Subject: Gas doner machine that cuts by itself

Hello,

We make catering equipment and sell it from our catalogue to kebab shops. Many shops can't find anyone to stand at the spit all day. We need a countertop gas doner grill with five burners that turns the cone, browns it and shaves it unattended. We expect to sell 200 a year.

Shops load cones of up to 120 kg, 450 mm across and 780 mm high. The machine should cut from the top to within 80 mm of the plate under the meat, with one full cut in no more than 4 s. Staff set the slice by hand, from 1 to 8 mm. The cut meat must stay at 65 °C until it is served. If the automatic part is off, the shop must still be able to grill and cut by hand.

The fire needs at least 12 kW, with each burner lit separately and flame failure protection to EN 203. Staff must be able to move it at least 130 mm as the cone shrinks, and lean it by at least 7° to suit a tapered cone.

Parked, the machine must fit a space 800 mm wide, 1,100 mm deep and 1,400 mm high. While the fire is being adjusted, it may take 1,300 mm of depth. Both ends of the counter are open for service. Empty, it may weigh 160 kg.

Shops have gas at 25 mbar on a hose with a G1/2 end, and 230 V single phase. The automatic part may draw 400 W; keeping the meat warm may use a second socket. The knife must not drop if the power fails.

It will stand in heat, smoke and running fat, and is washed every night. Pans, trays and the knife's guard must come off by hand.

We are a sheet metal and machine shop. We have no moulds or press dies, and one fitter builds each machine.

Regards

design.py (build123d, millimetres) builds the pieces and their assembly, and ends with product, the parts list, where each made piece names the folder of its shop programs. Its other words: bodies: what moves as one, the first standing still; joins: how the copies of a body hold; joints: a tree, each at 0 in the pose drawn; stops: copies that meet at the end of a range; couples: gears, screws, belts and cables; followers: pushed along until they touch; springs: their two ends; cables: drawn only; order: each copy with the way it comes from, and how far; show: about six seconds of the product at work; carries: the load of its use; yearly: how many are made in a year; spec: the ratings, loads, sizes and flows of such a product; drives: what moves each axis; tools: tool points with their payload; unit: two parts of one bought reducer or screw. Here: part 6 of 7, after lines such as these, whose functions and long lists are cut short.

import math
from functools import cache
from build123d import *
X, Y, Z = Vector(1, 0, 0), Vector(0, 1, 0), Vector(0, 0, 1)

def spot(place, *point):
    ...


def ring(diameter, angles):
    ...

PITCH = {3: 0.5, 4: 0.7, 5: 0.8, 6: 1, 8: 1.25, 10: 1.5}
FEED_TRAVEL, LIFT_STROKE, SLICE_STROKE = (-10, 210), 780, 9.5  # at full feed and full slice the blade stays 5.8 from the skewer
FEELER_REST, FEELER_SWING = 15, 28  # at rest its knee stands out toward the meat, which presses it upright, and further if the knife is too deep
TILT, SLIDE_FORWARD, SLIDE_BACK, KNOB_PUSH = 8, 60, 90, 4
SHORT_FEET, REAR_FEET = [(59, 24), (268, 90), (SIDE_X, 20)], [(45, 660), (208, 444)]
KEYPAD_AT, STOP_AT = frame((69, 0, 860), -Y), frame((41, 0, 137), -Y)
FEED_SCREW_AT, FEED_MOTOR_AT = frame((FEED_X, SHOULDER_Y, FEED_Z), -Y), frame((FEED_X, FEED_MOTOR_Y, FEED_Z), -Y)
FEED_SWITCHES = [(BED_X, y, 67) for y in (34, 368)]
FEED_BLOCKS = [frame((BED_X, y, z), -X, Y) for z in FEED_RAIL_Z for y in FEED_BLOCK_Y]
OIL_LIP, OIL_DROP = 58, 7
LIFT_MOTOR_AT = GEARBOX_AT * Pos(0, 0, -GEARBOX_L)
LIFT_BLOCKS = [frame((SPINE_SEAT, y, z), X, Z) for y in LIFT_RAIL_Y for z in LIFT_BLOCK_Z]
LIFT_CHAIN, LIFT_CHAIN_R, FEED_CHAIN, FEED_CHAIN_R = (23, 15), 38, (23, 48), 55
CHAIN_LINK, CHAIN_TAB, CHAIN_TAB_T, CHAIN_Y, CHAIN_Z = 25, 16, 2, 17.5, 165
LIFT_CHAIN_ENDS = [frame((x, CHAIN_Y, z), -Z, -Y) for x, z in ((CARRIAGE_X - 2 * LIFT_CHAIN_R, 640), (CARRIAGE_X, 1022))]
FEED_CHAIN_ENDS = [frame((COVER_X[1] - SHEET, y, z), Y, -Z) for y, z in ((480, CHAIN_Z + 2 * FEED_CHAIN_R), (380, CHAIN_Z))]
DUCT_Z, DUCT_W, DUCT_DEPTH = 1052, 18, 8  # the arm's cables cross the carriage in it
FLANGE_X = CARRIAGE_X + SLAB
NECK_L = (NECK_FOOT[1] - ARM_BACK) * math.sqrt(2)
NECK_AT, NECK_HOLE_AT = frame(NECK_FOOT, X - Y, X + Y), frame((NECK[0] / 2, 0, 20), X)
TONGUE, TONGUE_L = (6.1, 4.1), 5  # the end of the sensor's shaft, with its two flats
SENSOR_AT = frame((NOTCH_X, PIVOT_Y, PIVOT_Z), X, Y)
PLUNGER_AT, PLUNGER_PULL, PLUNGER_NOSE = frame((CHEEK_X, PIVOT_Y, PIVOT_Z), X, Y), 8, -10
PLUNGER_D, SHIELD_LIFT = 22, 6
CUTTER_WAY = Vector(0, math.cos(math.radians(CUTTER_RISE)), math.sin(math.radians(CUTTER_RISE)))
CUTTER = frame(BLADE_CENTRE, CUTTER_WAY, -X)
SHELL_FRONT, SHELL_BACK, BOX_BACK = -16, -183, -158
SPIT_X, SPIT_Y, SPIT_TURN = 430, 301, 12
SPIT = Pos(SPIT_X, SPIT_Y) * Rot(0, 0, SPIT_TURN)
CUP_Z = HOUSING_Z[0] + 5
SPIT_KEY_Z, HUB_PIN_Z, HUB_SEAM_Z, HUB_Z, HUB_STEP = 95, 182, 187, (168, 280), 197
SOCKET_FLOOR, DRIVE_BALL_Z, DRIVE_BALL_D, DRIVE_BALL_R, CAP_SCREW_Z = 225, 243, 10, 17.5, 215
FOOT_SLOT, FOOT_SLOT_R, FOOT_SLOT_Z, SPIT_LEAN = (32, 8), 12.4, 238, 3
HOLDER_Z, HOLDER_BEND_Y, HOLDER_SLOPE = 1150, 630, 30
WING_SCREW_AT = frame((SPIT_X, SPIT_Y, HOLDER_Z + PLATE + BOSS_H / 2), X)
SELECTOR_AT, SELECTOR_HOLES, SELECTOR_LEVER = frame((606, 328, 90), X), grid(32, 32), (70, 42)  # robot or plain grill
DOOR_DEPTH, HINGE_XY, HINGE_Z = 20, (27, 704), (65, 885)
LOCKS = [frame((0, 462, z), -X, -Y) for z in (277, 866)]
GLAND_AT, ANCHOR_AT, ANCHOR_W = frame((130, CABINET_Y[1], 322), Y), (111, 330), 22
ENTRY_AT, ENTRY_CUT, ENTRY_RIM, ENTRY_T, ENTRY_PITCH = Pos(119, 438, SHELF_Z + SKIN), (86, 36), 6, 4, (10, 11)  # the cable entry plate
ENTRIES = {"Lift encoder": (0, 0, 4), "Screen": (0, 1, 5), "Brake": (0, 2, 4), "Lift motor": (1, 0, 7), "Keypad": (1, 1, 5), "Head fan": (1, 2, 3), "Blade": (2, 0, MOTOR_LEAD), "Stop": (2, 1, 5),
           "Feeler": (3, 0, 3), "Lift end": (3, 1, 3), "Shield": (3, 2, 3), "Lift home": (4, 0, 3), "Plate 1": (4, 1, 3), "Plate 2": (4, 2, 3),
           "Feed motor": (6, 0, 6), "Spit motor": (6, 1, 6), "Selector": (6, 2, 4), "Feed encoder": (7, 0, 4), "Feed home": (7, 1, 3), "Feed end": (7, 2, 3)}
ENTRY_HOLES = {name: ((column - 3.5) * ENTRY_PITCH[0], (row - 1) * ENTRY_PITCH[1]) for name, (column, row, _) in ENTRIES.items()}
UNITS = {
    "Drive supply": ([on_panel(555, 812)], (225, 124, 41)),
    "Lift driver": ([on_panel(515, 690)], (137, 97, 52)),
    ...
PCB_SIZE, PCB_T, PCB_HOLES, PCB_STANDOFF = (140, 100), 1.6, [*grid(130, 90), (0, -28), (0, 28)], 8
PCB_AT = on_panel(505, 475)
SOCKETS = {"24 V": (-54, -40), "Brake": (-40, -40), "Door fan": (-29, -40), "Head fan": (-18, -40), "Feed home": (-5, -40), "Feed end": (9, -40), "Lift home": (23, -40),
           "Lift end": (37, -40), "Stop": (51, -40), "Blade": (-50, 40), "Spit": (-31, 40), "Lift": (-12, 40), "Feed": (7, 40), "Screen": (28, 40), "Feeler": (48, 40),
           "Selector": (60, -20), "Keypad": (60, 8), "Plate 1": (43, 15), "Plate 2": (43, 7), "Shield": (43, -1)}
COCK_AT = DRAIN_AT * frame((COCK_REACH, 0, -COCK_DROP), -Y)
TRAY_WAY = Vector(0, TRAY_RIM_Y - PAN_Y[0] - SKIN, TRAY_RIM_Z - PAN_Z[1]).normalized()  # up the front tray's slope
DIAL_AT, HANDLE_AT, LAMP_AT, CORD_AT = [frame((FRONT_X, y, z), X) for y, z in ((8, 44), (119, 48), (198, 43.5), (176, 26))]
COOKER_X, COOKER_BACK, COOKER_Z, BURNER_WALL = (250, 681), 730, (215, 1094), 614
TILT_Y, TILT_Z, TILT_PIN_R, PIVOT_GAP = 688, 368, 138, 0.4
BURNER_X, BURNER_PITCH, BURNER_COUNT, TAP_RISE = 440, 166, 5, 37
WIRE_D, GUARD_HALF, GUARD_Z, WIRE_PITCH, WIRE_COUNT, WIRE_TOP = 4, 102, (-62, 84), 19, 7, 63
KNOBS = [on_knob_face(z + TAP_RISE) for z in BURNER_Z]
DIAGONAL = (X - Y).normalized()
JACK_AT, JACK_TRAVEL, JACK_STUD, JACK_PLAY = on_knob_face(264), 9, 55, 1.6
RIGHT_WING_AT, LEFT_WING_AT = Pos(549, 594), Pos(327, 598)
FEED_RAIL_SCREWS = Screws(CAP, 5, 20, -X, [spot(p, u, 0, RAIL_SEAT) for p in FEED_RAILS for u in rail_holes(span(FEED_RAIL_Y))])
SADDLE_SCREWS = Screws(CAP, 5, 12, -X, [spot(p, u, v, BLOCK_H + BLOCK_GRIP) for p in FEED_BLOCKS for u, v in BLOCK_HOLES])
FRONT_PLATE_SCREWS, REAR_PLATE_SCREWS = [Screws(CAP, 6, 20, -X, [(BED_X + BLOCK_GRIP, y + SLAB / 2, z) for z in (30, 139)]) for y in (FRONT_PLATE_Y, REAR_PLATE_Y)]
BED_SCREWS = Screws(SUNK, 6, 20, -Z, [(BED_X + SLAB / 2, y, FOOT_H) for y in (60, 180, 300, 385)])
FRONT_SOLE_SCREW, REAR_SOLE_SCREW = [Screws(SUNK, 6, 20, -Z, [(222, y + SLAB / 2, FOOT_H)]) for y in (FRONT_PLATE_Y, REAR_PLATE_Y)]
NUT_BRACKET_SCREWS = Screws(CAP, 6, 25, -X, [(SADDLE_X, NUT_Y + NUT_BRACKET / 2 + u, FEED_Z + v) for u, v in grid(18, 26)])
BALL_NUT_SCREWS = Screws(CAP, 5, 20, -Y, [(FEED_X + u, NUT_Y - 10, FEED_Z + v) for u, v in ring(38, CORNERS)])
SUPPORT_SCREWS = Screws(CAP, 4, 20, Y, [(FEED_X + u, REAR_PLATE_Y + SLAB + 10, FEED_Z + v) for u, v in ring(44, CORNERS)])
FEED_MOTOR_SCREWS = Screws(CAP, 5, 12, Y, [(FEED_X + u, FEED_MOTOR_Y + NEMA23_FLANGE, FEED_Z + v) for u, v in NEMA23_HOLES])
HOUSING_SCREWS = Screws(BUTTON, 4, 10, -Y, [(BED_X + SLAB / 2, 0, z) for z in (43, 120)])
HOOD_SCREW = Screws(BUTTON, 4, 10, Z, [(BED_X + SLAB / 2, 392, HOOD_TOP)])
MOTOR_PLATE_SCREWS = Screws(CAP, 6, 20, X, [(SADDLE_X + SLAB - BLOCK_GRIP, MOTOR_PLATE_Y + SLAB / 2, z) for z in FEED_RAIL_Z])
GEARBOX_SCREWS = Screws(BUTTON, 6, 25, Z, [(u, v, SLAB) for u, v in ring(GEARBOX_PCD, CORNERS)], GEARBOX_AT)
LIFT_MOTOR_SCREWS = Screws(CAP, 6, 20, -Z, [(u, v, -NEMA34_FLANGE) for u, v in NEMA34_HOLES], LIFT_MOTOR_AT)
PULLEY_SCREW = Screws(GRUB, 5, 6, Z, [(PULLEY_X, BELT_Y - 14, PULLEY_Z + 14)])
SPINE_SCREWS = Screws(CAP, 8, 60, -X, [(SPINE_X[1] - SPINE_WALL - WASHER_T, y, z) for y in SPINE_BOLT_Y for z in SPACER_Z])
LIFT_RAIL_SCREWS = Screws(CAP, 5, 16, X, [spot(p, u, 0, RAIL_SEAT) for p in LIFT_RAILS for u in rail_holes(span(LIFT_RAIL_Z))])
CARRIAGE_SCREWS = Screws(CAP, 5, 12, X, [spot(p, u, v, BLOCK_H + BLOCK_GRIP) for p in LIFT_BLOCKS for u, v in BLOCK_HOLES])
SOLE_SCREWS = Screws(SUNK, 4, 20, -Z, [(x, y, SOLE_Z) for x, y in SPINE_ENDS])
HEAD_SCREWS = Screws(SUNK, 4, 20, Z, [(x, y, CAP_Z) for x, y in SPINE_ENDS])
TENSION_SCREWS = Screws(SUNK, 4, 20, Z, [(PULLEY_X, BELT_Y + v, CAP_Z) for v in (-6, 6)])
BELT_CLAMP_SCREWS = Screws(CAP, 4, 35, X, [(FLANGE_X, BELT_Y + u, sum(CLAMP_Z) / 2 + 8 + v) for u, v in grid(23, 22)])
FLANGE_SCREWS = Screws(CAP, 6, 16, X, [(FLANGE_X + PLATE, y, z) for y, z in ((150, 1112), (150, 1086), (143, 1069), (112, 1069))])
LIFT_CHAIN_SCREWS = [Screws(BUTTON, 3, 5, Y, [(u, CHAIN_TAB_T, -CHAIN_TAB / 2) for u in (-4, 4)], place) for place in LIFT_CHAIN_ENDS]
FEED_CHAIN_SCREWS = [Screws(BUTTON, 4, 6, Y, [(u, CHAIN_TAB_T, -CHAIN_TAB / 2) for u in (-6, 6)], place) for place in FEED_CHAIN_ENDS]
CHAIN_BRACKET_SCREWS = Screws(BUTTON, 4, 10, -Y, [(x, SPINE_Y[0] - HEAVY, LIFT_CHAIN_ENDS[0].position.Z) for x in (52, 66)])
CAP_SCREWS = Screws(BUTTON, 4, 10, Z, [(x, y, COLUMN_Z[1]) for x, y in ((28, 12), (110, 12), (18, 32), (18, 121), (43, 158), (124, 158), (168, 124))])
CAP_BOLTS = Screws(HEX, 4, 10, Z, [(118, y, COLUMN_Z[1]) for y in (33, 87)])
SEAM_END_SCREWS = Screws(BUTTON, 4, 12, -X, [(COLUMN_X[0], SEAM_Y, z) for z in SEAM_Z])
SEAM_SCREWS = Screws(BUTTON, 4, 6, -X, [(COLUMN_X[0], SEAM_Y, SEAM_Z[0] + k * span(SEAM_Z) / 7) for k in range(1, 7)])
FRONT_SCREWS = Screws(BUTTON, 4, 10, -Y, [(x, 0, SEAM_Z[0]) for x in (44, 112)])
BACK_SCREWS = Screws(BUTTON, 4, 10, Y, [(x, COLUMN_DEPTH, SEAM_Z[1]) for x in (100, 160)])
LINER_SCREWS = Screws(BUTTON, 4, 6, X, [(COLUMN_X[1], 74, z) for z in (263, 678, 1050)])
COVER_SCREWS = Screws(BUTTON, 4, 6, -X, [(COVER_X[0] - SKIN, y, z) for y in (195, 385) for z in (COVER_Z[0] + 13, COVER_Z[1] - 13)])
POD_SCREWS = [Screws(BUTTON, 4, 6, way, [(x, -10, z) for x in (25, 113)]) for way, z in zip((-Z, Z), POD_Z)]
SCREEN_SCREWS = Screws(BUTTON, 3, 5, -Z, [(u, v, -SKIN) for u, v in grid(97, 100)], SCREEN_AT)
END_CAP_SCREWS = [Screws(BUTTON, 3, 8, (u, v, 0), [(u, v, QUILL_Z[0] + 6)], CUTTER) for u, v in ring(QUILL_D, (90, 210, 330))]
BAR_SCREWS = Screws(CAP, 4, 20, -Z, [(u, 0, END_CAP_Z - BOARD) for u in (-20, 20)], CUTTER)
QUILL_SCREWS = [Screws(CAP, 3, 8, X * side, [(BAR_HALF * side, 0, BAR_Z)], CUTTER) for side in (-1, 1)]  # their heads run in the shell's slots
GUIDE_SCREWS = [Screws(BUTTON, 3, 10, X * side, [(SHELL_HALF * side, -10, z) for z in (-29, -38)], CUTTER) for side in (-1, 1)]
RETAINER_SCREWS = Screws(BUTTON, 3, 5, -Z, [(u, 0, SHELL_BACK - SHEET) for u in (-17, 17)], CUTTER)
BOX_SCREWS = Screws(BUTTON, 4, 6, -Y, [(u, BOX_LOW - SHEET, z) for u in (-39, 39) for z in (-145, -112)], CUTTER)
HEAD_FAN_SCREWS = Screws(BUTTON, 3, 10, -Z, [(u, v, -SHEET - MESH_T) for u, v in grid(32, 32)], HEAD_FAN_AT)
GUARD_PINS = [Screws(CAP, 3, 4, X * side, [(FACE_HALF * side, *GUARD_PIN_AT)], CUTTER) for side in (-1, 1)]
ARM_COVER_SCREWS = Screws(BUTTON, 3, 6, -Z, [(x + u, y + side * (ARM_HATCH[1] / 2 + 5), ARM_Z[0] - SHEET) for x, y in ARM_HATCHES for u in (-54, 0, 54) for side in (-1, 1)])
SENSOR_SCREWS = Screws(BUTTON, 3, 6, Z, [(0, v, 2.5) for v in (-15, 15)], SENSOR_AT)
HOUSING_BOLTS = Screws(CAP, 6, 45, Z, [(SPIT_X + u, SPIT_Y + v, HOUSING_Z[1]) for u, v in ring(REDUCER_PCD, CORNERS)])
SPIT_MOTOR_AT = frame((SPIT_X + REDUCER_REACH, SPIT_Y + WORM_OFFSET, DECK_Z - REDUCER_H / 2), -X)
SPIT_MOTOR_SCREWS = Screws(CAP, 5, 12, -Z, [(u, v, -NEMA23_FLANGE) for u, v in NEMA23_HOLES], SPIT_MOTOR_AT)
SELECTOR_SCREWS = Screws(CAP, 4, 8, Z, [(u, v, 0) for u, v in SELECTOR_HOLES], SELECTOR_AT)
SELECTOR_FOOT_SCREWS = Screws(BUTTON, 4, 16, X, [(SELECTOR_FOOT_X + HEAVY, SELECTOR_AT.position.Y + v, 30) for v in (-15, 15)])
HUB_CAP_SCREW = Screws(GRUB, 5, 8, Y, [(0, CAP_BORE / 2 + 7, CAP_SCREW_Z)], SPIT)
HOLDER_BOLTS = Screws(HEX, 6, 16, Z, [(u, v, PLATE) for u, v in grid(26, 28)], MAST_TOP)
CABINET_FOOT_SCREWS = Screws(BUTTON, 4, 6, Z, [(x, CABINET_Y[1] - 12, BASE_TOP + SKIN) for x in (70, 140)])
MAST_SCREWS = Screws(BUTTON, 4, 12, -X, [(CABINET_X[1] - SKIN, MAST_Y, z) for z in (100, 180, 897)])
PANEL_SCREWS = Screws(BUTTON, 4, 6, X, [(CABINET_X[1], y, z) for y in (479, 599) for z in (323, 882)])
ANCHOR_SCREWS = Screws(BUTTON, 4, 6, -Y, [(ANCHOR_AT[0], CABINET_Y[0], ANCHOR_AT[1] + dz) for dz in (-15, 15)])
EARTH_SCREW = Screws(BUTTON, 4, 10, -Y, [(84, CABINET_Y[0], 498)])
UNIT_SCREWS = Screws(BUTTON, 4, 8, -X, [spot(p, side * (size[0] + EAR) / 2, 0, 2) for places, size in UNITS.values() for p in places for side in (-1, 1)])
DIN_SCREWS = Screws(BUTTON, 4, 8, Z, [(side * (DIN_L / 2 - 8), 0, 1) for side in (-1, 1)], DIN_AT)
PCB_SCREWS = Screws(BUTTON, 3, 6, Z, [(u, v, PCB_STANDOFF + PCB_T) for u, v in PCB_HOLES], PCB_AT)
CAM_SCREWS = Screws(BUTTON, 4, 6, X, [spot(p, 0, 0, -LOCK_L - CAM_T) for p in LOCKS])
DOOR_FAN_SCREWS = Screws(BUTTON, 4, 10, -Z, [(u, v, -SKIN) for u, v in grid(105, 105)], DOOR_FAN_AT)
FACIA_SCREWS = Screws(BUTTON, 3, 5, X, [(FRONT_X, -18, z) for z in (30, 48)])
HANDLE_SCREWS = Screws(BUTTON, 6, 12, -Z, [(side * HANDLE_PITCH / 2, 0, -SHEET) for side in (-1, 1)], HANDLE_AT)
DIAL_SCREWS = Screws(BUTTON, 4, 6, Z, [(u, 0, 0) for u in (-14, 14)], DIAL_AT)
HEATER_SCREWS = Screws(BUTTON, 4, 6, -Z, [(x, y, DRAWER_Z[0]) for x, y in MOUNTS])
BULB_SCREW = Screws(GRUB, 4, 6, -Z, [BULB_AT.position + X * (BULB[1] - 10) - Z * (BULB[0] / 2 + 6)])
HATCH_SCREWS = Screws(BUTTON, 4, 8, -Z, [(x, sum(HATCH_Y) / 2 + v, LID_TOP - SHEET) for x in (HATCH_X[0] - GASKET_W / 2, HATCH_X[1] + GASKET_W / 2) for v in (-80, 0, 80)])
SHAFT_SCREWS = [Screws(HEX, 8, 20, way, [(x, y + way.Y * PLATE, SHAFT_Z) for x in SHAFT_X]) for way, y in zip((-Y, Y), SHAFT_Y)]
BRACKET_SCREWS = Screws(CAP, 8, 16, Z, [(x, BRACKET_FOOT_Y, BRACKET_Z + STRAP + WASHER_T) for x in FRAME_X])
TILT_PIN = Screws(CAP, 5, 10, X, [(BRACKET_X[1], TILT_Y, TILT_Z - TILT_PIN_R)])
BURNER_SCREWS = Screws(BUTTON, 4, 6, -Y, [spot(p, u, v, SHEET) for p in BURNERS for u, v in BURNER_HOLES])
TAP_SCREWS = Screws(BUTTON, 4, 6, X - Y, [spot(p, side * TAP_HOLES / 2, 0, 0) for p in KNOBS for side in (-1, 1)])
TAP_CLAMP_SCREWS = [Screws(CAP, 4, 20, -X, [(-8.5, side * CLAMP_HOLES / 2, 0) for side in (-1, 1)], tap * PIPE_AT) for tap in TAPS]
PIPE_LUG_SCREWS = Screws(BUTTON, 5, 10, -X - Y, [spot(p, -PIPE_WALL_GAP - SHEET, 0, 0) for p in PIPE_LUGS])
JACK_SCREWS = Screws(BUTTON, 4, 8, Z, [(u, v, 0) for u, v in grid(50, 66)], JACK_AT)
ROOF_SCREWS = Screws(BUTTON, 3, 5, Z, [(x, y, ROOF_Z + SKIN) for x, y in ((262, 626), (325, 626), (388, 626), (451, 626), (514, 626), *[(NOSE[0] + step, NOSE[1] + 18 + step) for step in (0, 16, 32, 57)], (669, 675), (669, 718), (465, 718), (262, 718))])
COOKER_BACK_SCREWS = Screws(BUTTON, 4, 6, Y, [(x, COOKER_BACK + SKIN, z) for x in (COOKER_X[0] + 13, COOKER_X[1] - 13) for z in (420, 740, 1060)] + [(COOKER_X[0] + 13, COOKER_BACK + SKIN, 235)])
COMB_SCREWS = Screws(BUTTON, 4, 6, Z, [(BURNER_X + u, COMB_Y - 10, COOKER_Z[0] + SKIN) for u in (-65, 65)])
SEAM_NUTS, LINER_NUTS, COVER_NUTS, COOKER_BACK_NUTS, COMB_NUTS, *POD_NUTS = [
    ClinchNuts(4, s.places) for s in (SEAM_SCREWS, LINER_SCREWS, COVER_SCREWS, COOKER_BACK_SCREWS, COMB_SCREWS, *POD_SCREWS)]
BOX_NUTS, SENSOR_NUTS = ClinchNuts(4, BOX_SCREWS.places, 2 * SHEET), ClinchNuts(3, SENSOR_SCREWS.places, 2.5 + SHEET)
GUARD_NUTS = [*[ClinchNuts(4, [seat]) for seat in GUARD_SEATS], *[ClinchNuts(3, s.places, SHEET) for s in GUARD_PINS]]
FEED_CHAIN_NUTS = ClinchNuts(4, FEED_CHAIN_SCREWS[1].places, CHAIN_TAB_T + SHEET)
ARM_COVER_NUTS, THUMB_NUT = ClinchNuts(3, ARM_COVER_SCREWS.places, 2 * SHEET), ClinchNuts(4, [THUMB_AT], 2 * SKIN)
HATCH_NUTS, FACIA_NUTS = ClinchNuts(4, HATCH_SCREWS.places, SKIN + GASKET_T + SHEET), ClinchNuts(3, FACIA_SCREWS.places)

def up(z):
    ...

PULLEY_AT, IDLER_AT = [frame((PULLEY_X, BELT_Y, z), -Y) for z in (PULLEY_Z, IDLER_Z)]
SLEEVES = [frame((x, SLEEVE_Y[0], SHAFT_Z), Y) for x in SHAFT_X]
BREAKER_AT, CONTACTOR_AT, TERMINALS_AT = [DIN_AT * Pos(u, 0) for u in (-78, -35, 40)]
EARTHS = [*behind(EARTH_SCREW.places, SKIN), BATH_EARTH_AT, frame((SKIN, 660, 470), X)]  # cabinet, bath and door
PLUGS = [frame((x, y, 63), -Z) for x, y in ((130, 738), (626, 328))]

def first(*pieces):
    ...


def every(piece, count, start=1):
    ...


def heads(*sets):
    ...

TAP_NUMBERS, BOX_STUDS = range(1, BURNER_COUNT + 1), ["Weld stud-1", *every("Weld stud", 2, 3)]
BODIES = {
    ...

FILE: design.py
    "column": [*first("Saddle", "Nut bracket", "Ball nut", "Motor plate", "Lift gearbox", "Lift motor", "Lift brake", "Lift encoder", "Idler bearings", "Idler axle", "Idler fork", "Belt", "Spine",
                      "Column sole", "Column head", "Low buffer", "Column front", "Slot liner", "Column back", "Buffer shelf", "Column cap", "Motor cover", "Motor lid",
                      "Screen pod", "Screen", "Screen glass", "Keypad", "Stop plate", "Stop collar", "Stop contacts"),
               *every("Feed block", 4), *every("Spine spacer", 2), *every("Lift rail", 2), *every("Top buffer", 2), *every("Limit switch", 2, 3), *every("Plate switch", 2), *every("Pod side", 2), *every("Pod bracket", 2),
               *first("Chain bracket", "Lift chain end"), "Feed chain end-2", *every("Spine dowel", 2), *every("Washer M8", 4, 3),
               *heads(CHAIN_BRACKET_SCREWS, LIFT_CHAIN_SCREWS[0], FEED_CHAIN_SCREWS[1], FEED_CHAIN_NUTS, SEAM_NUTS, LINER_NUTS, COVER_NUTS, *POD_NUTS),
               *heads(SADDLE_SCREWS, NUT_BRACKET_SCREWS, BALL_NUT_SCREWS, MOTOR_PLATE_SCREWS, GEARBOX_SCREWS, LIFT_MOTOR_SCREWS, SPINE_SCREWS, LIFT_RAIL_SCREWS, SOLE_SCREWS, HEAD_SCREWS,
                      TENSION_SCREWS, CAP_SCREWS, CAP_BOLTS, SEAM_END_SCREWS, SEAM_SCREWS, FRONT_SCREWS, BACK_SCREWS, LINER_SCREWS, COVER_SCREWS, *POD_SCREWS, SCREEN_SCREWS)],
    "feed screw": first("Ball screw", "Support bearings", "Bearing 6000 inner", "Circlip", "Coupling", "Feed rotor"),
    "lift pulley": [*first("Drive pulley", "Gearbox output"), *heads(PULLEY_SCREW)],
    "lift rotor": first("Lift rotor", "Gearbox input"),
    "idler": first("Idler"),
    "stop button": first("Stop button"),
    "arm": [*first("Lift carriage", "Belt clamp", "Clamp plate", "Arm flange", "Arm neck", "Neck grommet", "Arm front", "Arm rear", "Arm end", "Splash shield", "Feeler post", "Feeler spring", "Angle sensor",
                   "Arm skin", "Arm floor", "Motor socket", "Motor socket nut", "Motor plug", "Fan socket", "Fan socket nut", "Shield switch",
                   "Plunger body", "Plunger nut", "Cutter shell", "Cutter face", "Cutter back", "Knob retainer", "Knob ring", "Quill guide", "Head seal", "Blade guard", "Head fan", "Fan filter"),
            *every("Lift block", 4), *every("Arm cover", 2), *every("Lead plug", 3), *every("Guard screw", 2), "Lift chain end-2", *heads(ARM_COVER_SCREWS, ARM_COVER_NUTS),
            *heads(LIFT_CHAIN_SCREWS[1], CARRIAGE_SCREWS, BELT_CLAMP_SCREWS, FLANGE_SCREWS, *GUIDE_SCREWS, RETAINER_SCREWS, BOX_SCREWS, HEAD_FAN_SCREWS, *GUARD_PINS, SENSOR_SCREWS, BOX_NUTS, SENSOR_NUTS, *GUARD_NUTS)],
    "quill": [*first("Quill", "End cap", "Lead bush", "Cross bar", "Blade stator", "Bearing 6002 outer", "Spindle seal"), "Bearing 6000 outer-2", *heads(*END_CAP_SCREWS, BAR_SCREWS, *QUILL_SCREWS)],
    "blade": [*first("Spindle", "Blade rotor", "Bearing 6002 inner", "Drive pin", "Blade", "Blade screw"), "Bearing 6000 inner-2", "Circlip-2"],
    "slice knob": first("Slice knob"),
    "feeler": first("Feeler", "Sensor shaft"),
    "plunger": first("Plunger"),
    "spit": [*first("Worm wheel", "Spit bearing cone", "Spit shaft", "Spit key", "Spit circlip", "Hub", "Hub pin", "Centre ball", "Spit foot", "Drip ring", "Skewer", "Spit point", "Small plate", "Middle plate", "Meat plate"),
             *every("Drive ball", 2)],
    "hub cap": ["Hub cap-1", *heads(HUB_CAP_SCREW)],
    "worm": first("Worm", "Stepper rotor"),
    "selector": first("Selector spindle", "Selector lever"),
    "socket": first("Spit socket", "Socket bush"),
    "wing screw": first("Wing screw"),
    "door": [*first("Door", "Door frame", "Door seal", "Vent cover", "Filter frame", "Filter", "Thumb screw", "Door fan", "Start button", "Panel nut"), *every("Hinge socket", 2), *every("Lock barrel", 2), *every("Lock nut", 2),
             "Weld stud-2", "Earth terminal-3", "Earth nut-3", *heads(DOOR_FAN_SCREWS, THUMB_NUT)],
    **{f"lock {k}": [f"Lock plug-{k}", f"Lock cam-{k}", CAM_SCREWS.names[k - 1]] for k in (1, 2)},
    "drawer": [*first("Heater drawer", "Drawer front", "Drawer handle", "Thermostat", "Thermostat bulb", "Terminal box", "Lid gasket", "Terminal lid", "Bath fuse", "Heater lamp", "Cord grip", "Heater"),
               "Panel nut-2", "Earth terminal-2", "Earth nut-2", *BOX_STUDS, *every("Fuse nut", 2), *every("Heater mount", 4), *every("Box grommet", 2),
               *heads(FACIA_SCREWS, FACIA_NUTS, HATCH_SCREWS, HATCH_NUTS, BULB_SCREW, HANDLE_SCREWS, DIAL_SCREWS, HEATER_SCREWS)],
    "drain cock": first("Drain lever"),
    "thermostat knob": first("Thermostat spindle", "Thermostat knob"),
    "cooker slide": [*first("Slide beam", "Stub tube", "Handle tube", "Slide tail", "Handle end", "Left bracket", "Right bracket", "Bracket tie", "Jack lug", "Balance leg"), "Long foot-5", *every("Slide sleeve", 2), *every("Slide bush", 4),
                     *every("Bracket spacer", 2), *every("Washer M8", 2), *every("Pivot screw", 2), *every("Nut M8", 2), "Nut M5-1", *every("Drag plunger", 2), *heads(BRACKET_SCREWS, TILT_PIN)],
    "cooker": [*first("Cooker shell", "Cooker floor", "Roof frame", "Heat baffle", "Cooker roof", "Cooker back", "Comb", "Jack plate", "Manifold", "Manifold plug", "Inlet pipe", "Inlet nipple", "Gas elbow"),
               *[name for piece in ("Guard frame", "Burner", "Burner plaque", "Thermocouple", "Probe nut", "Gas jet", "Gas tap", "Tap seal", "Tap clamp", "Feed tube") for name in every(piece, BURNER_COUNT)],
               *every("Manifold lug", 2), *heads(*TAP_CLAMP_SCREWS, PIPE_LUG_SCREWS),
               *every("Guard wire", BURNER_COUNT * WIRE_COUNT), *every("Union nut", 2 * BURNER_COUNT), *heads(BURNER_SCREWS, TAP_SCREWS, JACK_SCREWS, ROOF_SCREWS, COOKER_BACK_SCREWS, COMB_SCREWS, COOKER_BACK_NUTS, COMB_NUTS)],
    "star knob": ["Star knob-1", *every("Nut M8", 4, 3)],
    "left wing": first("Left wing", "Wing rod", "Wave washer", "Wing nut"),
    "right wing": ["Right wing-1", "Wing rod-2", "Wave washer-2", "Wing nut-2"],
    **{f"gas knob {k}": [f"Tap plug-{k}", f"Gas knob-{k}"] for k in TAP_NUMBERS},
}


def joined(kind, piece, *others):
    return [[piece, other, kind] for other in others]


def pairs(kind, pieces, others):
    return [[piece, other, kind] for piece, other in zip(pieces, others)]


CLINCHED = {"Column back-1": [SEAM_NUTS], "Slot liner-1": [LINER_NUTS], "Motor cover-1": [COVER_NUTS, FEED_CHAIN_NUTS], "Pod bracket-1": POD_NUTS[1:], "Pod bracket-2": POD_NUTS[:1], "Arm rear-1": [SENSOR_NUTS],
            "Cutter shell-1": [BOX_NUTS], "Cutter face-1": GUARD_NUTS, "Arm floor-1": [ARM_COVER_NUTS], "Door-1": [THUMB_NUT], "Cooker shell-1": [COOKER_BACK_NUTS], "Cooker floor-1": [COMB_NUTS],
            "Heater drawer-1": [FACIA_NUTS, HATCH_NUTS]}

# Welds are TIG; the guard wires and the pan's runners and clip are spot welded, and studs and pins stud welded. Glue on a round seat is retaining compound.
# The screws of the drives and the cutter, the proximity switches and the drag plungers are set with threadlocker, and the elbow, the jets and the drain cock with thread sealant; no join lists these
JOINS = [
    *[join for sheet, sets in CLINCHED.items() for join in joined("press", sheet, *heads(*sets))],
    *pairs("crimp", every("Rivet nut", 5), 3 * ["Mast-1"] + 2 * ["Side tube-1"]),  # upset from outside
    *joined("weld", "Base plate-1", *every("Cross tube", 3), "Mast-1", "Drawer tunnel-1", "Front brace-1", "Rear brace-1"),
    *joined("weld", "Front brace-1", "Cross tube-2", "Mast-1"), *joined("weld", "Rear brace-1", "Mast-1", "Cross tube-3"),
    *joined("weld", "Side tube-1", *every("Cross tube", 3), *every("Foot plate", 2), "Tray rest-1", "Front rest-1"),
    *joined("weld", "Cross tube-2", "Shaft lug-1", "Shaft lug-2", "Spit deck-1", "Tray rest-1"),
    *joined("weld", "Cross tube-3", "Shaft lug-3", "Shaft lug-4", "Bonding stud-1"),
    *joined("weld", "Cross tube-1", "Spit deck-1", "Drawer tunnel-1", "Pan catch-1", "Front rest-1"),
    ["Mast-1", "Mast cap-1", "weld"], ["Spit holder-1", "Socket boss-1", "weld"],
    *joined("weld", "Skewer-1", "Spit foot-1", "Spit point-1"), ["Drip ring-1", "Spit foot-1", "weld"],
    *joined("press", "Bearing housing-1", "Spit bearing cup-1", "Spit seal-1"),
    *joined("press", "Spit shaft-1", "Spit bearing cone-1", "Spit key-1"),
    ["Hub pin-1", "Hub-1", "press"], *pairs("rests", first("Spit foot", "Small plate", "Middle plate", "Meat plate"), first("Centre ball", "Spit foot", "Small plate", "Middle plate")),
    *joined("clamp", "Coupling-1", "Ball screw-1", "Feed rotor-1"), *joined("press", "Saddle-1", *every("Spine dowel", 2)),
    *joined("weld", "Hood-1", *every("Shield pin", 2)), ["Oil shield-1", "Hood-1", "rests"],
    *pairs("snap", every("Circlip", 2), ["Ball screw-1", "Spindle-1"]), ["Spit circlip-1", "Spit shaft-1", "snap"],
    ["Bearing 6000 outer-1", "Front end plate-1", "glue"],
    ["Screen glass-1", "Screen-1", "glue"], ["Idler axle-1", "Idler fork-1", "press"],
    *joined("weld", "Column back-1", "Buffer shelf-1", "Motor cover-1"),
    *joined("weld", "Column front-1", *every("Pod bracket", 2)),
    *joined("weld", "Screen pod-1", *every("Pod side", 2)),
    ["Keypad-1", "Column front-1", "glue"],
    *joined("weld", "Arm neck-1", "Arm flange-1", "Arm rear-1"), ["Feeler post-1", "Arm rear-1", "weld"], ["Feeler spring-1", "Feeler post-1", "press"],
    *joined("rests", "Splash shield-1", "Arm skin-1", "Plunger body-1"), ["Head seal-1", "Arm skin-1", "glue"], ["Lead bush-1", "End cap-1", "press"],
    *[join for skin in first("Arm skin", "Arm floor") for join in joined("weld", skin, "Arm front-1", "Arm rear-1", "Arm end-1")],
    *joined("weld", "Cutter shell-1", "Arm skin-1", "Cutter face-1"),
    *joined("glue", "Quill-1", "Bearing 6002 outer-1", "Blade stator-1"), ["Spindle seal-1", "Quill-1", "press"], ["Socket bush-1", "Spit socket-1", "press"],
    ["Neck grommet-1", "Arm neck-1", "snap"],
    *joined("press", "Spindle-1", "Bearing 6002 inner-1", "Drive pin-1"),
    ["Blade rotor-1", "Spindle-1", "glue"], ["Bearing 6000 outer-2", "End cap-1", "glue"],
    *joined("weld", "Cabinet-1", "Cabinet top-1", "Bulkhead-1", "Outlet cowl-1", *every("Hinge pin", 2)), ["Entry plate-1", "Bulkhead-1", "snap"],
    *joined("weld", "Door-1", "Door frame-1", "Vent cover-1", "Weld stud-2", *every("Hinge socket", 2)),
    ["Filter-1", "Filter frame-1", "rests"], ["Door seal-1", "Door frame-1", "glue"],
    *joined("clamp", "DIN rail-1", *first("Breaker", "Contactor", "Terminals")),
    *joined("weld", "Heater drawer-1", "Drawer front-1", "Terminal box-1"), *joined("weld", "Terminal box-1", "Drawer front-1", *BOX_STUDS), ["Lid gasket-1", "Terminal lid-1", "glue"],
    ["Cord grip-1", "Drawer front-1", "snap"], *[[eye, "Terminal box-1", "snap"] for eye in every("Box grommet", 2)],
    *joined("weld", "Pan-1", *every("Pan end", 2), *every("Pan runner", 3), "Pan clip-1", "Drain socket-1"), *pairs("weld", every("Pan end", 2), every("Tray pin", 2)), ["Tray collar-1", "Rear tray-1", "weld"],
    ["Pan-1", "Drawer tunnel-1", "rests"], *joined("rests", "Meat pan-1", *every("Pan runner", 2)), ["Pan lid-1", "Meat pan-1", "rests"],
    ["Front tray-1", "Pan-1", "rests"], *joined("rests", "Rear tray-1", "Front rest-1", "Tray rest-1"),
    *joined("weld", "Slide beam-1", *every("Slide sleeve", 2), "Stub tube-1", "Handle tube-1", "Slide tail-1"),
    *joined("weld", "Bracket tie-1", "Left bracket-1", "Right bracket-1", "Jack lug-1", "Balance leg-1"),
    *joined("weld", "Handle tube-1", "Handle end-1", "Bracket spacer-2"), ["Stub tube-1", "Bracket spacer-1", "weld"],
    *pairs("glue", every("Slide bush", 4), [f"Slide sleeve-{k}" for k in (1, 1, 2, 2)]),
    *joined("weld", "Cooker shell-1", "Cooker floor-1", "Roof frame-1", *every("Guard frame", BURNER_COUNT)),
    *joined("weld", "Heat baffle-1", "Cooker floor-1", "Roof frame-1"),
    *[join for k in TAP_NUMBERS for join in joined("weld", f"Guard frame-{k}", *every("Guard wire", WIRE_COUNT, 1 + (k - 1) * WIRE_COUNT))],
    *pairs("weld", first("Left wing", "Right wing"), every("Wing rod", 2)),
    *joined("weld", "Manifold-1", "Manifold plug-1", "Inlet pipe-1", *every("Manifold lug", 2)), *joined("weld", "Inlet pipe-1", "Inlet nipple-1"),
    *pairs("crimp", every("Union nut", 2 * BURNER_COUNT), 2 * every("Feed tube", BURNER_COUNT)),  # it is the olive inside that bites the tube; the nut still turns
    # The knobs push onto D spindles and hold by a spring clip
    *pairs("press", [*first("Selector lever", "Thermostat knob"), *every("Gas knob", BURNER_COUNT)], [*first("Selector spindle", "Thermostat spindle"), *every("Tap plug", BURNER_COUNT)]),
]


def joint(name, kind, on_body, at, axis, travel=None, moves=None, **more):
    at = at.position if isinstance(at, Location) else Vector(at)
    return {"name": name, "type": kind, "on": on_body, "moves": moves or name, "at": at, "axis": axis, **({"range": travel} if travel else {}), **more}


JOINTS = [
    joint("feed", "slide", "frame", FEED_BLOCKS[0], Y, list(FEED_TRAVEL), "column"),
    joint("feed screw", "hinge", "frame", FEED_SCREW_AT, Y),
    joint("lift", "slide", "column", LIFT_BLOCKS[0], Z, [-LIFT_STROKE, 0], "arm"),
    joint("lift pulley", "hinge", "column", PULLEY_AT, -Y),
    joint("lift rotor", "hinge", "column", LIFT_MOTOR_AT, -Y),
    joint("idler", "hinge", "column", IDLER_AT, -Y),
    joint("stop button", "slide", "column", STOP_AT, Y, [0, 5]),
    joint("slice", "slide", "arm", CUTTER, CUTTER_WAY, [0, SLICE_STROKE], "quill"),
    joint("slice knob", "hinge", "arm", CUTTER * up(SHELL_BACK), -CUTTER_WAY, [0, 360 * SLICE_STROKE / PITCH[6]], holds_by=first("Knob ring", "Slice knob")),
    joint("blade", "hinge", "quill", CUTTER, CUTTER_WAY),
    joint("feeler", "hinge", "arm", SENSOR_AT, -X, [0, FEELER_SWING]),
    joint("plunger", "slide", "arm", PLUNGER_AT, X, [0, PLUNGER_PULL]),
    joint("spit", "hinge", "frame", SPIT * up(CUP_Z), Z),
    joint("hub cap", "hinge", "spit", SPIT * up(HUB_STEP), Z, holds_by=[*HUB_CAP_SCREW.names, "Hub-1"]),
    joint("worm", "hinge", "frame", SPIT_MOTOR_AT, X),
    joint("selector", "hinge", "frame", SELECTOR_AT, -X, [0, 30], holds_by=first("Selector", "Selector spindle")),
    joint("wing screw", "screw", "frame", WING_SCREW_AT, X, [0, 2160], pitch=PITCH[6], comes_out=True),
    joint("socket", "slide", "frame", (SPIT_X, SPIT_Y, HOLDER_Z), Z, [0, 70], comes_out=True, after={"wing screw": 360}, holds_by=["Wing screw-1", "Spit socket-1"]),
    *[joint(f"lock {k + 1}", "hinge", "door", place, X, [0, 90]) for k, place in enumerate(LOCKS)],  # the cams swing down, clear of the top's flange
    joint("door", "hinge", "frame", (*HINGE_XY, HINGE_Z[0]), -Z, [0, 212], after={"lock 1": 90, "lock 2": 90}, lifts_off=True),
    joint("drawer", "slide", "frame", HANDLE_AT, X, [0, 370], comes_out=True),
    joint("thermostat knob", "hinge", "drawer", DIAL_AT, -X, [0, 270]),
    joint("drain cock", "hinge", "frame", COCK_AT, Y, [0, 90], holds_by=first("Drain cock", "Drain lever")),
    joint("cooker slide", "slide", "frame", SLEEVES[0], Y, [-SLIDE_FORWARD, SLIDE_BACK], holds_by=first("Drag plunger", "Slide shaft")),
    joint("tilt", "hinge", "cooker slide", (BURNER_X, TILT_Y, TILT_Z), -X, [0, TILT], "cooker"),
    joint("star knob", "screw", "cooker", JACK_AT, -DIAGONAL, [0, 360 * JACK_TRAVEL / PITCH[8]], pitch=PITCH[8]),
    joint("left wing", "hinge", "cooker", LEFT_WING_AT * up(COOKER_Z[0]), Z, [-15, 158], holds_by=["Wave washer-1", "Cooker floor-1"]),
    joint("right wing", "hinge", "cooker", RIGHT_WING_AT * up(COOKER_Z[0]), -Z, [0, 142], holds_by=["Wave washer-2", "Cooker floor-1"]),
    *[joint(f"gas knob {k}", "turn-slide", "cooker", place, DIAGONAL, {"slide": [-KNOB_PUSH, 0], "turn": [0, 210]}) for k, place in zip(TAP_NUMBERS, KNOBS)],  # pushed in to light
]


def put(names, way=None, travel=60, **more):
    return {"put": [names] if isinstance(names, str) else names, **({"from": Vector(way).normalized(), "travel": travel} if way else {}), **more}


def via(names, *path):
    return put(names, path=[list(move) for move in path])


def fit(*sets):
    return [put(s.names, s.way, s.length + 5) for s in sets]


def group(name, *steps):
    return {"group": name, "steps": list(steps)}


CUTTER_UP = Plane(CUTTER).y_dir
COOKER_BODIES = ["cooker slide", "cooker", "star knob", "left wing", "right wing", *[f"gas knob {k}" for k in TAP_NUMBERS]]
ORDER = [
    # Sheets with clinch nuts
    *[group(sheet, put(sheet), *fit(*sets)) for sheet, sets in CLINCHED.items()],
    # Base weldment
    put("Base plate-1"), put(every("Cross tube", 3), Z), put("Side tube-1", X), put(every("Foot plate", 2), -Z), put(every("Shaft lug", 4), Z),
    put("Spit deck-1", Z), put("Tray rest-1", Z), put("Drawer tunnel-1", Z), put("Pan catch-1", Z), put("Front rest-1", Z),
    put("Mast-1", Z), put(first("Front brace", "Rear brace"), X), put("Mast cap-1", Z), put([*every("Short foot", len(SHORT_FEET)), *every("Long foot", 4)], -Z), put(every("Rivet nut", 3), -X), put(every("Rivet nut", 2, 4), X),
    *[put(name, Y) for name in ("Bonding stud-1", *every("Washer M6", 2), "Nut M6-1")],
    # Cooker slide
    group("slide frame", put("Slide beam-1"), put(every("Slide sleeve", 2), -Z), put("Stub tube-1", -X), put("Handle tube-1", X), put("Slide tail-1", Y), put("Handle end-1", -Y), put(every("Bracket spacer", 2), Z),
          put(["Slide bush-1", "Slide bush-3"], -Y), put(["Slide bush-2", "Slide bush-4"], Y), put(every("Slide shaft", 2), Y, 300)),
    put("@slide frame", Z, 200), via(SHAFT_SCREWS[0].names, -Y * 60, X * 22, Z * 150), *fit(SHAFT_SCREWS[1]),
    # Spit drive
    via(first("Worm reducer", "Worm", "Worm wheel"), -Z * 4, X * 90, Z * 150), put("Bearing housing-1", Z), *fit(HOUSING_BOLTS),
    via(first("Stepper motor", "Stepper rotor"), X * 30, Z * 150), *fit(SPIT_MOTOR_SCREWS),
    group("selector", put("Selector plate-1"), put(first("Selector", "Selector spindle"), -X, 30), *fit(SELECTOR_SCREWS), put("Selector lever-1", X, 15)),
    via("@selector", X * 2, Y * 70, Z * 150), *fit(SELECTOR_FOOT_SCREWS),
    group("spit shaft", put("Spit shaft-1"), put(first("Spit bearing cone", "Spit bearing cup"), -Z, 90), put("Spit key-1", Plane(SPIT).x_dir)),
    put("@spit shaft", Z, 120), put("Spit circlip-1", -Z), put("Spit seal-1", Z), put("Hub-1", Z), put("Hub pin-1", -Plane(SPIT).y_dir), put("Centre ball-1", Z, 80),
    put("Drive ball-1", -Plane(SPIT).x_dir), put("Drive ball-2", Plane(SPIT).x_dir), put("Hub cap-1", Z, 100), *fit(HUB_CAP_SCREW),
    # Feed axis
    group("saddle", put("Saddle-1"), put(every("Spine dowel", 2), -X), put("Motor plate-1", -X), *fit(MOTOR_PLATE_SCREWS)),
    group("ball screw", put(first("Ball screw", "Ball nut")), put("Nut bracket-1", Y, 330), *fit(BALL_NUT_SCREWS)),
    group("feed unit", put("Feed bed-1"), put("Front end plate-1", X), *fit(FRONT_PLATE_SCREWS), put("Feed buffer-1", Y), via("@ball screw", Y * 20, X * 120),
          put("Rear end plate-1", Y, 100), *fit(REAR_PLATE_SCREWS), put("Feed buffer-2", -Y), put(every("Feed rail", 2), -X), *fit(FEED_RAIL_SCREWS), put(every("Limit switch", 2), X),
          put(every("Feed block", 4), -Y, 200), put("@saddle", -X), *fit(SADDLE_SCREWS, NUT_BRACKET_SCREWS),
          put(first("Bearing 6000 inner", "Bearing 6000 outer"), -Y), put("Circlip-1", -Y), put(first("Screw support", "Support bearings"), Y, 100), *fit(SUPPORT_SCREWS),
          put("Coupling-1", Y), put(every("Motor spacer", 4), Y), put(first("Feed motor", "Feed rotor", "Feed encoder"), Y), *fit(FEED_MOTOR_SCREWS)),
    group("hood", put("Hood-1"), put(every("Shield pin", 2), X)),
    put("@feed unit", Z, 250), *fit(BED_SCREWS, FRONT_SOLE_SCREW, REAR_SOLE_SCREW), put("Housing front-1", -Y), *fit(HOUSING_SCREWS), put("@hood", Z), *fit(HOOD_SCREW),
    # Lift axis
    group("lift drive", put(first("Lift gearbox", "Gearbox output", "Gearbox input")), put(first("Lift motor", "Lift rotor", "Lift brake", "Lift encoder"), Y), *fit(LIFT_MOTOR_SCREWS)),
    put("@lift drive", Y), *fit(GEARBOX_SCREWS), put("Drive pulley-1", -Y), *fit(PULLEY_SCREW),
    group("idler", put("Idler fork-1"), put(first("Idler", "Idler bearings"), -Z), put("Idler axle-1", Y)),
    group("spine", put("Spine-1"), put([*every("Limit switch", 2, 3), *every("Plate switch", 2)], X), put(every("Lift rail", 2), X), *fit(LIFT_RAIL_SCREWS), put(every("Lift block", 4), Z, 200),
          put("Column sole-1", -Z), *fit(SOLE_SCREWS), put("Column head-1", Z), *fit(HEAD_SCREWS), put(every("Top buffer", 2), -Z, 20), put("@idler", -Z), *fit(TENSION_SCREWS),
          put("Chain bracket-1", -Y), *fit(CHAIN_BRACKET_SCREWS), put("Lift chain end-1", -X), *fit(LIFT_CHAIN_SCREWS[0])),

    *[group(screw, put(screw), put(washer, X, 70)) for screw, washer in zip(SPINE_SCREWS.names, every("Washer M8", 4, 3))],
    put(every("Spine spacer", 2), -X), put("@spine", -X, 250), *[put(f"@{screw}", -X, 110) for screw in SPINE_SCREWS.names], put("Belt-1", in_place="threaded"),
    put("Belt clamp-1", X), put("Lift carriage-1", X), *fit(CARRIAGE_SCREWS), put("Clamp plate-1", Y), *fit(BELT_CLAMP_SCREWS), put("Lift chain end-2", -X), *fit(LIFT_CHAIN_SCREWS[1]),
    # Cutter and arm
    group("quill", put("Quill-1"), put(first("Bearing 6002 inner", "Bearing 6002 outer"), CUTTER_WAY), put("Spindle seal-1", CUTTER_WAY), put("Spindle-1", CUTTER_WAY, 130),
          put("Drive pin-1", CUTTER_WAY), put(first("Blade stator", "Blade rotor"), -CUTTER_WAY, 80), put("End cap-1", -CUTTER_WAY), *fit(*END_CAP_SCREWS),
          put(["Bearing 6000 inner-2", "Bearing 6000 outer-2"], -CUTTER_WAY), put("Circlip-2", -CUTTER_WAY), put("Lead bush-1", -CUTTER_WAY), put("Cross bar-1", -CUTTER_WAY), *fit(BAR_SCREWS)),
    group("cutter back", put("Cutter back-1"), put("Knob ring-1", -CUTTER_WAY, 10), put("Slice knob-1", -CUTTER_WAY, 80), put("Knob retainer-1", CUTTER_UP), *fit(RETAINER_SCREWS), put("Head fan-1", CUTTER_UP, 20), put("Fan filter-1", -CUTTER_UP, 20), *fit(HEAD_FAN_SCREWS)),
    group("arm", put("@Arm floor-1"), put("Arm front-1", Z), put("@Arm rear-1", Z), put("Feeler post-1", Y), put("Arm skin-1", Z), put("Arm end-1", X), put("Arm neck-1", Y), put("Arm flange-1", -X), put("Neck grommet-1", X + Y, 20),
          put("@Cutter shell-1", Z - Y), put("@Cutter face-1", CUTTER_WAY),
          put(first("Motor socket", "Fan socket"), -Y, 30), via(first("Motor socket nut"), Y * 25, -Z * 70), via(first("Fan socket nut"), Y * 25, -Z * 70),
          via("Head seal-1", CUTTER_UP * 35, -CUTTER_WAY * 200), put("Quill guide-1", -CUTTER_WAY, 180), *fit(*GUIDE_SCREWS), put(["Motor plug-1", "Lead plug-1"], -Y, 30), put("@quill", -CUTTER_WAY, 200),
          *fit(*QUILL_SCREWS), put("@cutter back", -CUTTER_WAY, 100), *fit(BOX_SCREWS),
          via(first("Angle sensor", "Sensor shaft"), X * 29, Y * 60), *fit(SENSOR_SCREWS), via("Lead plug-2", -X * 20, -Z * 60),
          put("Shield switch-1", X), via("Lead plug-3", -X * 30, -Z * 60), put(every("Arm cover", 2), -Z), *fit(ARM_COVER_SCREWS),
          put("Feeler spring-1", Y), via("Feeler-1", X * (TONGUE_L + 0.5), Y * 60), put("Plunger nut-1", Y), put(first("Plunger body", "Plunger"), X), via("Splash shield-1", Z * SHIELD_LIFT, -Y * 250),
          put("Blade-1", CUTTER_WAY), put("Blade screw-1", CUTTER_WAY), *fit(*GUARD_PINS), put("Blade guard-1", CUTTER_WAY, 80), put("Guard screw-1", X), put("Guard screw-2", -X)),
    put("@arm", X, 100), *fit(FLANGE_SCREWS),
    # Column covers
    group("rear shell", put("@Column back-1"), put("Buffer shelf-1", -Z), put("@Motor cover-1", Y), put("Low buffer-1", Z),
          via("Feed chain end-2", -X * 10, Y * 100), *fit(FEED_CHAIN_SCREWS[1])),
    put("@rear shell", Y, 220), *fit(BACK_SCREWS), put("Motor lid-1", -X), *fit(COVER_SCREWS),
    group("pod", put("Screen pod-1"), put("Pod side-1", -X), put("Pod side-2", X), put(first("Screen", "Screen glass"), -Y), *fit(SCREEN_SCREWS)),
    group("front shell", put("Column front-1"), put("@Pod bracket-1", -Y), put("@Pod bracket-2", -Y), put("@Slot liner-1", Y), *fit(LINER_SCREWS), put("@pod", -Y), *fit(*POD_SCREWS), put("Keypad-1", -Y),
          put("Stop plate-1", -Y), put(first("Stop collar", "Stop button"), -Y), put("Stop contacts-1", Y)),
    put("@front shell", -Y, 200), *fit(FRONT_SCREWS, SEAM_END_SCREWS, SEAM_SCREWS), put("Column cap-1", Z), *fit(CAP_SCREWS, CAP_BOLTS),
    # Cabinet
    group("backplate", put("Backplate-1"), put(every("Panel spacer", 4), X), put(first(*UNITS), -X), *fit(UNIT_SCREWS),
          put("DIN rail-1", -X), put("Breaker-1", Y, 120), put("Contactor-1", -Y, 200), put("Terminals-1", -Y, 120), *fit(DIN_SCREWS), put(every("Standoff", len(PCB_HOLES)), -X), put("Main board-1", -X), *fit(PCB_SCREWS)),
    group("cable anchor", put("Cable anchor-1"), put("Feed chain end-1", -X), *fit(FEED_CHAIN_SCREWS[0])),
    group("cabinet", put("Cabinet-1"), put("Bulkhead-1", Z, 750), put("Cabinet top-1", Z), put("Outlet cowl-1", Y), put(every("Hinge pin", 2), Y),
          put("@cable anchor", -Z, 360), *fit(ANCHOR_SCREWS), via("Entry plate-1", Z * 70, Y * 40, -X * 200), put("@backplate", -X, 250), *fit(PANEL_SCREWS),
          put("Cable gland-1", Y), put("Gland nut-1", -Y, 20), *fit(EARTH_SCREW), put("Earth terminal-1", Y, 20), put("Earth nut-1", Y, 20)),
    put("@cabinet", Z, 1000), via(CABINET_FOOT_SCREWS.names, Z * 50, -Y * 30, -X * 200), put(MAST_SCREWS.names, -X, 200),
    group("filter", put("Filter frame-1"), put("Filter-1", X)),
    group("door", put("@Door-1"), put("Weld stud-2", X), put("Door frame-1", X), put(every("Hinge socket", 2), Y), put("Vent cover-1", -X), put("Door fan-1", X), *fit(DOOR_FAN_SCREWS),
          put("@filter", -Z, 170), put("Thumb screw-1", -X, 20),
          put(first("Lock barrel", "Lock plug"), -X), put(["Lock barrel-2", "Lock plug-2"], -X), put(every("Lock nut", 2), X), put(every("Lock cam", 2), X), *fit(CAM_SCREWS), put("Start button-1", -X), put("Panel nut-1", X),
          put("Earth terminal-3", X, 20), put("Earth nut-3", X, 20), put("Door seal-1", X)),
    via("@door", Z * 22, Y * 12, -X * 100),
    # Cooker
    *[group(f"guard {k}", put(f"Guard frame-{k}"), put(every("Guard wire", WIRE_COUNT, 1 + (k - 1) * WIRE_COUNT), -Y)) for k in TAP_NUMBERS],
    *[group(f"tube {k}", put(f"Feed tube-{k}"), put(f"Union nut-{k}", -X - Y, 20), put(f"Union nut-{k + BURNER_COUNT}", -X, 20)) for k in TAP_NUMBERS],
    *[group(f"burner {k}", put([f"Burner-{k}", f"Burner plaque-{k}"]), put(f"Thermocouple-{k}", -Y), put(f"Probe nut-{k}", Y), put(f"Gas jet-{k}", X)) for k in TAP_NUMBERS],
    group("gas train", put("Manifold-1"), put("Manifold plug-1", -Z), put("Inlet pipe-1", Y), put("Inlet nipple-1", Y), put(every("Manifold lug", 2), -X - Y), put(every("Tap seal", BURNER_COUNT), X + Y),
          *[step for k in TAP_NUMBERS for step in (put([f"Gas tap-{k}", f"Tap plug-{k}"], X + Y), put(f"Tap clamp-{k}", -X - Y), *fit(TAP_CLAMP_SCREWS[k - 1]), put(f"@tube {k}", X + Y))]),
    group("cradle", put("Bracket tie-1"), put("Left bracket-1", -X), put("Right bracket-1", X), put("Jack lug-1", Z), put("Balance leg-1", -Z)),
    group("left wing", put("Left wing-1"), put("Wing rod-1", -X)), group("right wing", put("Right wing-1"), put("Wing rod-2", X)),
    group("cooker", put("@Cooker shell-1"), put("Roof frame-1", Z), put("Heat baffle-1", Y, 150), *[put(f"@guard {k}", -Y) for k in TAP_NUMBERS],
          put("Jack plate-1", -DIAGONAL), *fit(JACK_SCREWS), put("@cradle", -Z, 200), put("@Cooker floor-1", -Z, 120), put("Long foot-5", -Z), put("Pivot screw-2", X), *fit(TILT_PIN),
          via("Pivot screw-1", X * 40, Y * 100), put("Nut M8-1", -X, 20), put(["Nut M8-2", "Nut M5-1"], -X, 20),
          put("Nut M8-3", Z), put("Nut M8-4", Z), put("Star knob-1", DIAGONAL), put("Nut M8-6", -DIAGONAL, 30), put("Nut M8-5", -DIAGONAL, 30),
          via("@gas train", -DIAGONAL * 26, Y * 250), *fit(TAP_SCREWS, PIPE_LUG_SCREWS), *[via(f"@burner {k}", -X * 9, Y * 200) for k in TAP_NUMBERS], *fit(BURNER_SCREWS),
          put(every("Gas knob", BURNER_COUNT), DIAGONAL), put("Comb-1", -Y), *fit(COMB_SCREWS),
          put("@left wing", Z, 950), put("@right wing", Z, 950), put(every("Wave washer", 2), -Z), put(every("Wing nut", 2), -Z),
          put("Cooker roof-1", Z), *fit(ROOF_SCREWS), put("Gas elbow-1", Y), via("Cooker back-1", -Z * 65, Y * 100), *fit(COOKER_BACK_SCREWS)),
    put("@cooker", Z, 1100), put(every("Washer M8", 2), Z, 10), *fit(BRACKET_SCREWS),
    # Drawer, pan, trays and spit
    group("heater", put("Heater-1"), put(every("Heater mount", 4), -Z), put("Thermostat bulb-1", X, 110), *fit(BULB_SCREW)),
    group("terminal box", put("Terminal box-1"), put(BOX_STUDS, -Z)), group("terminal lid", put("Terminal lid-1"), put("Lid gasket-1", Z)),
    group("drawer", put("@Heater drawer-1"), put("Drawer front-1", X), *fit(FACIA_SCREWS), put("@terminal box", Z), put("Drawer handle-1", X), via(HANDLE_SCREWS.names, -X * 30, -Z * 60),
          via(first("Thermostat", "Thermostat spindle"), -X * 37, Y * 40, -Z * 60), *fit(DIAL_SCREWS), put("Thermostat knob-1", X), put("Heater lamp-1", X), via("Panel nut-2", -X * 48, -Y * 90, -Z * 60),
          put("Cord grip-1", X), put("Bath fuse-1", -Z), put(every("Fuse nut", 2), -Z), put("Earth terminal-2", -Z), put("Earth nut-2", -Z),
          put(every("Box grommet", 2), -X, 10), put("@heater", Z), *fit(HEATER_SCREWS), put("@terminal lid", -Z), *fit(HATCH_SCREWS)),
    put("@drawer", X, 400),
    group("pan", put("Pan-1"), put("Pan end-1", -X), put("Pan end-2", X), put(every("Pan runner", 3), Z), put("Pan clip-1", -Y), put("Tray pin-1", X), put("Tray pin-2", -X), put("Drain socket-1", -Z),
          put(first("Drain cock", "Drain lever"), -Z), put("Meat pan-1", Z, 100), put("Pan lid-1", Z, 100), via("Front tray-1", TRAY_WAY * 22, Z * 100)),
    group("rear tray", put("Rear tray-1"), put("Tray collar-1", Z)),
    put("@rear tray", path=[Z * 160, -Y * 800], aside={name: Y * SLIDE_BACK for body in COOKER_BODIES for name in BODIES[body] if "Drag" not in name}),
    via("Oil shield-1", Z * OIL_DROP, X * 30, Z * 100), put(every("Drag plunger", 2), -X, 30),
    group("holder", put("Spit holder-1"), put("Socket boss-1", Z)),
    put("@holder", Z), *fit(HOLDER_BOLTS),
    group("spit", put("Skewer-1"), put("Spit foot-1", -Z), put("Drip ring-1", -Z, 100), put("Spit point-1", Z), *[put(plate, Z, 860) for plate in first("Small plate", "Middle plate", "Meat plate")]),
    put("@spit", turn={"at": Vector(SPIT_X, SPIT_Y, DRIVE_BALL_Z), "axis": Plane(SPIT).x_dir, "angle": SPIT_LEAN}, path=[Z * 70, -Y * 60, X * 500]),
    group("socket", put("Spit socket-1"), put("Socket bush-1", -Z)),
    put("@socket", Z, 80), put("Wing screw-1", X), put("@pan", -Y, 450), put(every("Mains plug", 2), Y),
]


def cable(d, *legs, finish="black rubber"):
    """A leg is a body and the points on it; a point may be followed by the way the cable runs there."""
    through = []
    for body, *points in legs:
        through += [[body, Vector(p[0]), Vector(p[1]).normalized()] if len(p) == 2 else [body, Vector(p)] for p in map(tuple, points)]
    return {"d": d, "finish": finish, "through": through}


def terminal(unit, along):
    places, (_, height, _) = UNITS[unit]
    return spot(places[0], along, 5 - height / 2, 14)


def socket(name):
    return spot(PCB_AT, *SOCKETS[name], PCB_STANDOFF + PCB_T)


def jumper(d, start, end, x, finish="grey plastic"):
    """A lead between two terminals of the backplate, which runs in front of the units."""
    step = Vector(0, end.Y - start.Y, end.Z - start.Z)
    turns = [(Vector(x, p.Y, p.Z) + step.normalized() * side * 3 * d, step) for p, side in ((start, 1), (end, -1))] if step.length > 8 * d else [(Vector(x, start.Y, start.Z) + step / 2, step)]
    return cable(d, ("frame", (start, -X), *turns, (end, X)), finish=finish)


def in_chain(ends, size, u=0, v=0):
    """A lane of a chain: the points on its fixed end, and those on its moving end."""
    return [[(spot(end, u * side, size[1] / 2 + v, w), Plane(end).z_dir * side) for w in (-CHAIN_TAB / 2, CHAIN_LINK)[::side]] for end, side in zip(ends, (1, -1))]


def entry(name):
    """Down through its place in the bulkhead's entry plate."""
    return [(spot(ENTRY_AT, *ENTRY_HOLES[name], z), -Z) for z in (20, -4)]


def bay_lead(name, start, above, *below):
    """From a terminal down the cabinet, and through the bulkhead into the motor bay."""
    return cable(ENTRIES[name][2], ("frame", (start, -X), *above, *entry(name), *below))


def trunk(name, start, lane, *legs):
    """From a terminal down the front of the cabinet, through the bulkhead, and along a lane of the feed's chain into the motor cover."""
    (fixed, moving), way = in_chain(FEED_CHAIN_ENDS, FEED_CHAIN, *lane), entry(name)
    drop = way[0][0]
    above = Vector(drop.X, start.Y - 25, start.Z - 12)
    return cable(ENTRIES[name][2], ("frame", (start, -X), (above, drop - above - Y * 60), *way, *fixed), ("column", *moving), *legs)


def to_arm(name, start, lane, shift, bunch, *points):
    """Up beside the spine, through the lift's chain, across the carriage, and through the neck into the arm. The leads lie side by side, and bunch in the neck."""
    (dx, dy, dz), (along, across) = (X * shift, Y * shift, Z * shift), bunch
    fixed, moving = in_chain(LIFT_CHAIN_ENDS, LIFT_CHAIN, shift)
    duct = FLANGE_X - DUCT_DEPTH / 2
    return trunk(name, start, lane,
                 ("column", (Vector(45, 168, 185) + dx, -Y), (Vector(20, 128, 212) + dz, Z - Y), (Vector(18, 105, 280) - dy, Z), (Vector(18, 75, 630) - dy, Z), (Vector(22, 45, 682) - dz, -Y), *fixed),
                 ("arm", *moving, (Vector(110, 24, DUCT_Z) - dz * 0.8, X + Y), (Vector(duct, 46, DUCT_Z) - dz, Y), (Vector(duct, 126, DUCT_Z) - dz, Y), (Vector(140, 148, DUCT_Z) - dz, X),
                  (Vector(170, 146, 1080) + dx, Z), (spot(NECK_AT, 11, across, 20 + along), -X - Y), (spot(NECK_AT, along - 2, across, 42), X - Y),
                  (spot(NECK_AT, along / 2, across, NECK_L), X - Y), (Vector(240, 25, 1110) + dz, X * 2 - Y), *points))


def chain(ends, size, *bodies):
    """The links between a chain's two ends, drawn as one round strand."""
    fixed, moving = in_chain(ends, size)
    return cable(min(size), (bodies[0], fixed[1]), (bodies[1], moving[0]), finish="black plastic")


def to_feed_switch(name, switch, x):
    tail = Vector(FEED_SWITCHES[switch]) + X * 31
    way = [((x, 360, 54), -Y), ((x, 338, 52), -Y), ((x, 270, 60), -Y), ((x, 60, 64), -Y)] if switch == 0 else []
    return bay_lead(name, socket(name), [((146, 480, 412), -Y - Z)], ((150, 478, 90), -Z), ((175, 470, 62), X), ((x, 435, 62), -Y), *way, (tail, -X))


def to_lift_switch(name, switch, lane, shift):
    tail = Vector(switch) - X * 31
    return trunk(name, socket(name), lane, ("column", ((49 + shift, 165, 169), -Y), ((50 + shift, 135, 172), -Y), ((56 + shift, 122, 175), -Y), ((44, 100 + shift, 190), Z), ((42.5, 90 + shift, tail.Z - 14), Z), (tail, X)))


COIL = [(Vector(663 + u, 304 + v, 30 - 0.9 * k), Vector(v, -u, 0)) for k, (u, v) in enumerate(ring(144, range(225, -901, -45)))]
BREAKER_IN, BREAKER_OUT, CONTACTOR_IN, CONTACTOR_OUT = [spot(place, 0, v, w) for place, half, w in ((BREAKER_AT, 32, 50.4), (CONTACTOR_AT, 22, 43.4)) for v in (-half, half)]
TERMINAL_ROW = [spot(TERMINALS_AT, u, -18, 29.4) for u in (-18, -6, 6, 18)]

# Mains, 230 V 3 A: cord, terminals, C6 breaker, then the logic supply, and through the contactor the drive supply. Earth: terminals to a stud on the cabinet and another on the door.
# The kitchen's equipotential conductor, up to 10 mm2, goes between the two washers on the stud at the back of the base.
# Stop circuit, 24 V 0.15 A from the logic supply: the start button picks up the contactor, which holds itself through the stop button's two NC contacts; a second pole tells the board.
# 48 V 12.5 A from the drive supply, which gives 8 A peak to the blade driver (stator and Hall sensors), 2.3 A to the lift driver (6 A phases, encoder), and 0.9 A each to the feed
# driver (2.8 A phases, encoder) and the spit's stepper driver (2.8 A phases). The feed driver is set to trip at 150 N, and the lift driver at 260 N.
# 24 V 2.2 A from the logic supply to the main board, which switches the brake (0.5 A) and both fans, and feeds the four limit switches, the plate and shield switches and the screen (RS-485).
# 5 V 0.2 A from the board: the feeler's angle sensor, the keypad's matrix, and the drivers' step, direction and speed inputs. Lift, feed and blade drivers each send back "ready".
# Gates on the board open the brake and run the blade only while the contactor is in, the lift driver is ready and the selector stands at robot: a stall, a trip or a lost supply sets the brake.
# While the splash shield is on and the arm is below the plate switches, other gates bar the feed's steps toward the meat, and the lift's steps downward unless the feed is at home.
# At plain grill one pole of the selector bars the knife's axes, and the other enables the spit's driver and starts its pulse generator, so that the spit turns steadily without the controller.
# Bath, 230 V 2.8 A on its own cord, earthed at a stud in the terminal box: T4A fuse, thermostat with cut-out, heating plate and lamp. Each thermocouple holds its tap's magnet with 30 mV.
# Twenty leads leave the cabinet through the entry plate. Fourteen follow the feed in a chain of R 55, and four of these the lift in a chain of R 38; they are chain cables for 5 diameters.
# The blade's motor and the head's fan plug into the arm's front wall; the angle sensor's and the shield switch's plugs lie over the arm's two hatches.
# The door's three leads (earth, fan, start button) each hang in a loop beside the hinge, long enough for the door's whole swing.
CABLES = [
    cable(7, ("frame", (PLUGS[0].position, Z), ((130, 748, 284), Z), (spot(GLAND_AT, 0, 0, 26), -Y), (spot(GLAND_AT, 0, 0, -10), -Y), ((84, 600, 320), -Y), (TERMINAL_ROW[0], X))),
    jumper(5, TERMINAL_ROW[1], BREAKER_IN, 92), jumper(5, BREAKER_OUT, CONTACTOR_IN, 88), jumper(5, BREAKER_OUT + Y * 9, terminal("Logic supply", -20), 98),
    jumper(5, CONTACTOR_OUT, terminal("Drive supply", -40), 92),
    cable(3, ("frame", (TERMINAL_ROW[3], -X), ((60, 470, 400), Z), ((66, 425, 480), Z), (spot(EARTHS[0], 0, 4.5, 0.4), X)), finish="green plastic"),
    cable(3, ("frame", (TERMINAL_ROW[2], -X), ((70, 590, 425), Y + Z), ((56, 650, 460), Y), ((54, 676, 425), -Z), ((38, 674, 400), -X)),
          ("door", ((16, 664, 428), Z * 2 - X), (Vector(spot(EARTHS[2], 0, 0, 0.4)) - Z * 4.5, Z)), finish="green plastic"),
    *[jumper(4, terminal("Drive supply", along), terminal(unit, 20), x, "red plastic")
      for unit, along, x in (("Lift driver", 70, 104), ("Blade driver", -80, 118), ("Feed driver", 90, 98), ("Stepper driver", -60, 104))],
    jumper(4, terminal("Logic supply", 20), socket("24 V"), 128, "red plastic"), jumper(3, CONTACTOR_OUT - Y * 14, socket("Stop"), 112),
    jumper(3, terminal("Logic supply", 0), CONTACTOR_OUT + Y * 14, 106, "red plastic"),
    *[jumper(3, socket(name), terminal(unit, -20), 108) for name, unit in (("Lift", "Lift driver"), ("Blade", "Blade driver"), ("Feed", "Feed driver"), ("Spit", "Stepper driver"))],
